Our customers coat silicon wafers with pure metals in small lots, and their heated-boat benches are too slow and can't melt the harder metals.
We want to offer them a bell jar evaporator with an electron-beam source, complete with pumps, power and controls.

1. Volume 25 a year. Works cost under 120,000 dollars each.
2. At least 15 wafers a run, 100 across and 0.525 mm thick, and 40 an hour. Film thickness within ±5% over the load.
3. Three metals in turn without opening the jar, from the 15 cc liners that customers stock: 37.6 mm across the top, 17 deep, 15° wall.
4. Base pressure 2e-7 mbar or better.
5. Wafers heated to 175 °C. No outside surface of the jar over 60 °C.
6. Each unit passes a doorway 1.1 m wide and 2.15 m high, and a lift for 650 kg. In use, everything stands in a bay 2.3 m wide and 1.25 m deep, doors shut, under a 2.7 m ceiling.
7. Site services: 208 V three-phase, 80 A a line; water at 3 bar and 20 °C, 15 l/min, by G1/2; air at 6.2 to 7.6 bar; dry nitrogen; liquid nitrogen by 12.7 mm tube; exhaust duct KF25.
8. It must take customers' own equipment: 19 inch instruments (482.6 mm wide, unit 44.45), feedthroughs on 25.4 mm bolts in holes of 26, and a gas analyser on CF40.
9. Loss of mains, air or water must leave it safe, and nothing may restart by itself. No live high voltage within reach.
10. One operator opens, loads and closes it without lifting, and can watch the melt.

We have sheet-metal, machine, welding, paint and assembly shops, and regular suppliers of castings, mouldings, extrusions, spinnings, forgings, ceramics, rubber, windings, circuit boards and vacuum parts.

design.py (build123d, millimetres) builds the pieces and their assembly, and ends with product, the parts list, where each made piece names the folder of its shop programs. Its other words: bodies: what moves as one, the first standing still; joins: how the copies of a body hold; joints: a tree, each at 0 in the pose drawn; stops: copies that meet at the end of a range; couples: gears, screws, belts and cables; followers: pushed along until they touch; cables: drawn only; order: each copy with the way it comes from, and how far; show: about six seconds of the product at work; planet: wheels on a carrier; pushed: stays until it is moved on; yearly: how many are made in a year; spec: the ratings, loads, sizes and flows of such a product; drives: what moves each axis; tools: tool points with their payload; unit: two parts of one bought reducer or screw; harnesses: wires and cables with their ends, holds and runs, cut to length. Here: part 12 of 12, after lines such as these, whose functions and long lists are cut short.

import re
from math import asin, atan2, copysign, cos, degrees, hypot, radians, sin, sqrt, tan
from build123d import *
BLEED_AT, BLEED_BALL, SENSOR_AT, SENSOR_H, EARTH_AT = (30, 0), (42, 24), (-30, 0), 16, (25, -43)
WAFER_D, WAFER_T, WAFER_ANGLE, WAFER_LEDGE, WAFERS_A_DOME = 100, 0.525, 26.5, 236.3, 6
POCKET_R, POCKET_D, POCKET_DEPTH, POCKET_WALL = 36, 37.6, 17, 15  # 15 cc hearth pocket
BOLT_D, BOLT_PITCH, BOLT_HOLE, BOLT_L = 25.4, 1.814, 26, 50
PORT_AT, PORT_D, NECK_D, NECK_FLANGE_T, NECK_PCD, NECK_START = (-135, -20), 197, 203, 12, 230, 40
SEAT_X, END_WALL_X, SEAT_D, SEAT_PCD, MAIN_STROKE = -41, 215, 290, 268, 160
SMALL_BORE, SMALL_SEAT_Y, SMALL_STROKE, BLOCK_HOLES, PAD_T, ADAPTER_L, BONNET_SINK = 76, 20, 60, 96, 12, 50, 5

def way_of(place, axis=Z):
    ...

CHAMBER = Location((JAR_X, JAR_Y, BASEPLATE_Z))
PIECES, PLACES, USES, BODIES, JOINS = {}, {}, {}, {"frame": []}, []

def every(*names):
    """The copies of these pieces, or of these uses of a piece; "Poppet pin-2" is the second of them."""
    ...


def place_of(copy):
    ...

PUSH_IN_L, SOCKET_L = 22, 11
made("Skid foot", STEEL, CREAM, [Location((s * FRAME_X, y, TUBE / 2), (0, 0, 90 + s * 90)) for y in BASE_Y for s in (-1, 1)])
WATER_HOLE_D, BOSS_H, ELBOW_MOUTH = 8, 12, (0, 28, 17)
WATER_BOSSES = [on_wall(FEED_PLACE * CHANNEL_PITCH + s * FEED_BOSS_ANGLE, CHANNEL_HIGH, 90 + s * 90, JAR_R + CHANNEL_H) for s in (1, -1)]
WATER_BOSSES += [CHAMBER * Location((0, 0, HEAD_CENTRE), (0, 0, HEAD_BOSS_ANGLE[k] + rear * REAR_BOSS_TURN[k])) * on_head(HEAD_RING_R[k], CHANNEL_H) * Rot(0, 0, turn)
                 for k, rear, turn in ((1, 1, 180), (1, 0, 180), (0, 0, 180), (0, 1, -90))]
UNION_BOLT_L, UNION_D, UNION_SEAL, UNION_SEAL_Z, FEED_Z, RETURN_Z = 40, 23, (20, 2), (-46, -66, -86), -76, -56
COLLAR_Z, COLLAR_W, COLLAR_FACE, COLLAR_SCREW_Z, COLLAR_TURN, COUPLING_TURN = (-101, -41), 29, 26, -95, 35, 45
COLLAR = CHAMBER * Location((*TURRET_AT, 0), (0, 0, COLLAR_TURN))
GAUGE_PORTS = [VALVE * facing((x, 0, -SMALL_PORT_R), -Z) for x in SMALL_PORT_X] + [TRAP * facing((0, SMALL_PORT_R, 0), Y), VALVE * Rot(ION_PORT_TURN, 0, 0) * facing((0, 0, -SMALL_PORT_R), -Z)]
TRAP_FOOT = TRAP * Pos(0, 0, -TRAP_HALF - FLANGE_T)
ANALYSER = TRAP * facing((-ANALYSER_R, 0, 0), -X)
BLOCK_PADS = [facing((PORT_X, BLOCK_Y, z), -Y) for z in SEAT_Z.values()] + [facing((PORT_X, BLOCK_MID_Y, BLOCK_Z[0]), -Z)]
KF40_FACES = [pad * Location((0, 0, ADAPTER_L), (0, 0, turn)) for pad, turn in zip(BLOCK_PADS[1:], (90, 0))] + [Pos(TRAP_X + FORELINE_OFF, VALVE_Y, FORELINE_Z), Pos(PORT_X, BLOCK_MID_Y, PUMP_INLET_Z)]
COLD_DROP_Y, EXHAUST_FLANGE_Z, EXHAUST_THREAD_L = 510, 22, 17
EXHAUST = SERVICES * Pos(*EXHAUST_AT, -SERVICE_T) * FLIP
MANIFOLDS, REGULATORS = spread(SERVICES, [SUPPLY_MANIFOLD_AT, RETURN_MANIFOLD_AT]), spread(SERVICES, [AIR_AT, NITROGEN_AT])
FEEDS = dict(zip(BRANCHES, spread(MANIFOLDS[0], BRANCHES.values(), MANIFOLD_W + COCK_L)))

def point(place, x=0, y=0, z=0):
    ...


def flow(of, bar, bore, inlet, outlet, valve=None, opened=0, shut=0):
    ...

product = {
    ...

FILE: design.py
    "spec": {
        "grams": 800000,
        "volts": 208, "watts": 17500, "hot": {"Regulator tube-1": 150}, "mbar": 5e-8, "wafer": WAFER_D, "range_c": [20, 200], "rpm": 20,
        "vacuum": every("Jar shell", "Jar head", "Baseplate", "Valve body", "Trap body", "Manifold block"),
        "flows": [
            flow("air", -1, PORT_D / 2, point(CHAMBER, *PORT_AT, -10), point(TRAP_FOOT, z=10), "main valve", MAIN_STROKE, 0),
            flow("air", -1, 30, point(place_of("Roughing flange-1"), z=5), point(BLOCK_PADS[2], z=20), "roughing valve", SMALL_STROKE, 0),
            flow("air", -1, 30, point(BLOCK_PADS[1], z=20), point(BLOCK_PADS[2], z=20), "foreline valve", SMALL_STROKE, 0),
            flow("air", 1, 4, point(place_of("Bleed valve-1"), BLEED_BALL[0] + 34, 0, BLEED_BALL[1]), point(place_of("Bleed valve-1"), z=-4), "bleed valve", 90, 0),
            *[flow("water", 3, 5, point(MANIFOLDS[0], z=4), point(feed, z=10), branch, 0, 90) for branch, feed in FEEDS.items()],
            flow("water", 3, 1, point(COLLAR, 0, -COLLAR_FACE - 10, FEED_Z), point(COLLAR, COLLAR_FACE + 10, 0, RETURN_Z)),
            flow("water", 3, 5, *[point(place, z=-BOLT_L) for place in PLACES["Water feedthrough"]]),
            *[flow("water", 3, 4, point(inlet, z=BOSS_H), point(outlet, z=BOSS_H)) for inlet, outlet in zip(WATER_BOSSES[::2], WATER_BOSSES[1::2])],
            flow("liquid nitrogen", 1.5, 8, *[point(bulkhead, z=2 * SOCKET_L - 3) for bulkhead in PLACES["Cold bulkhead"]]),
        ],
        "loads": [{"in": copy, "bar": 6} for copy in every("Water manifold", "Turret", "Water collar")],
        "mates": [
            ["Baseplate-1", "baseplate hole 26", list(place_of("Water feedthrough-1").position), [0, 0, 1]],
            ["Analyser port-1", "CF40 flange", list(ANALYSER.position), [-1, 0, 0]],
            ["Trap flange-1", "ISO-F200 flange", list(TRAP_FOOT.position), [0, 0, -1]],
            *[[copy, "KF40 flange", list(face.position), list(way_of(face))] for copy, face in zip(every("Hose adapter"), KF40_FACES)],
            *[[copy, "KF25 flange", list(face.position), list(way_of(face))] for copy, face in zip(every("Gauge port"), GAUGE_PORTS)],
            ["Exhaust bulkhead-1", "KF25 flange", point(EXHAUST, z=EXHAUST_FLANGE_Z), list(way_of(EXHAUST))],
            *[[copy, "G1/2"] for copy in every("Water manifold")],
            ["Turret-1", "pocket 15cc", point(place_of("Pocket liner-4"), z=-POCKET_DEPTH), [0, 0, 1]],
            ["Wafer dome-1", "wafer pocket 100", list(place_of("Wafer-1").position), list(way_of(place_of("Wafer-1")))],
        ],
    },
}
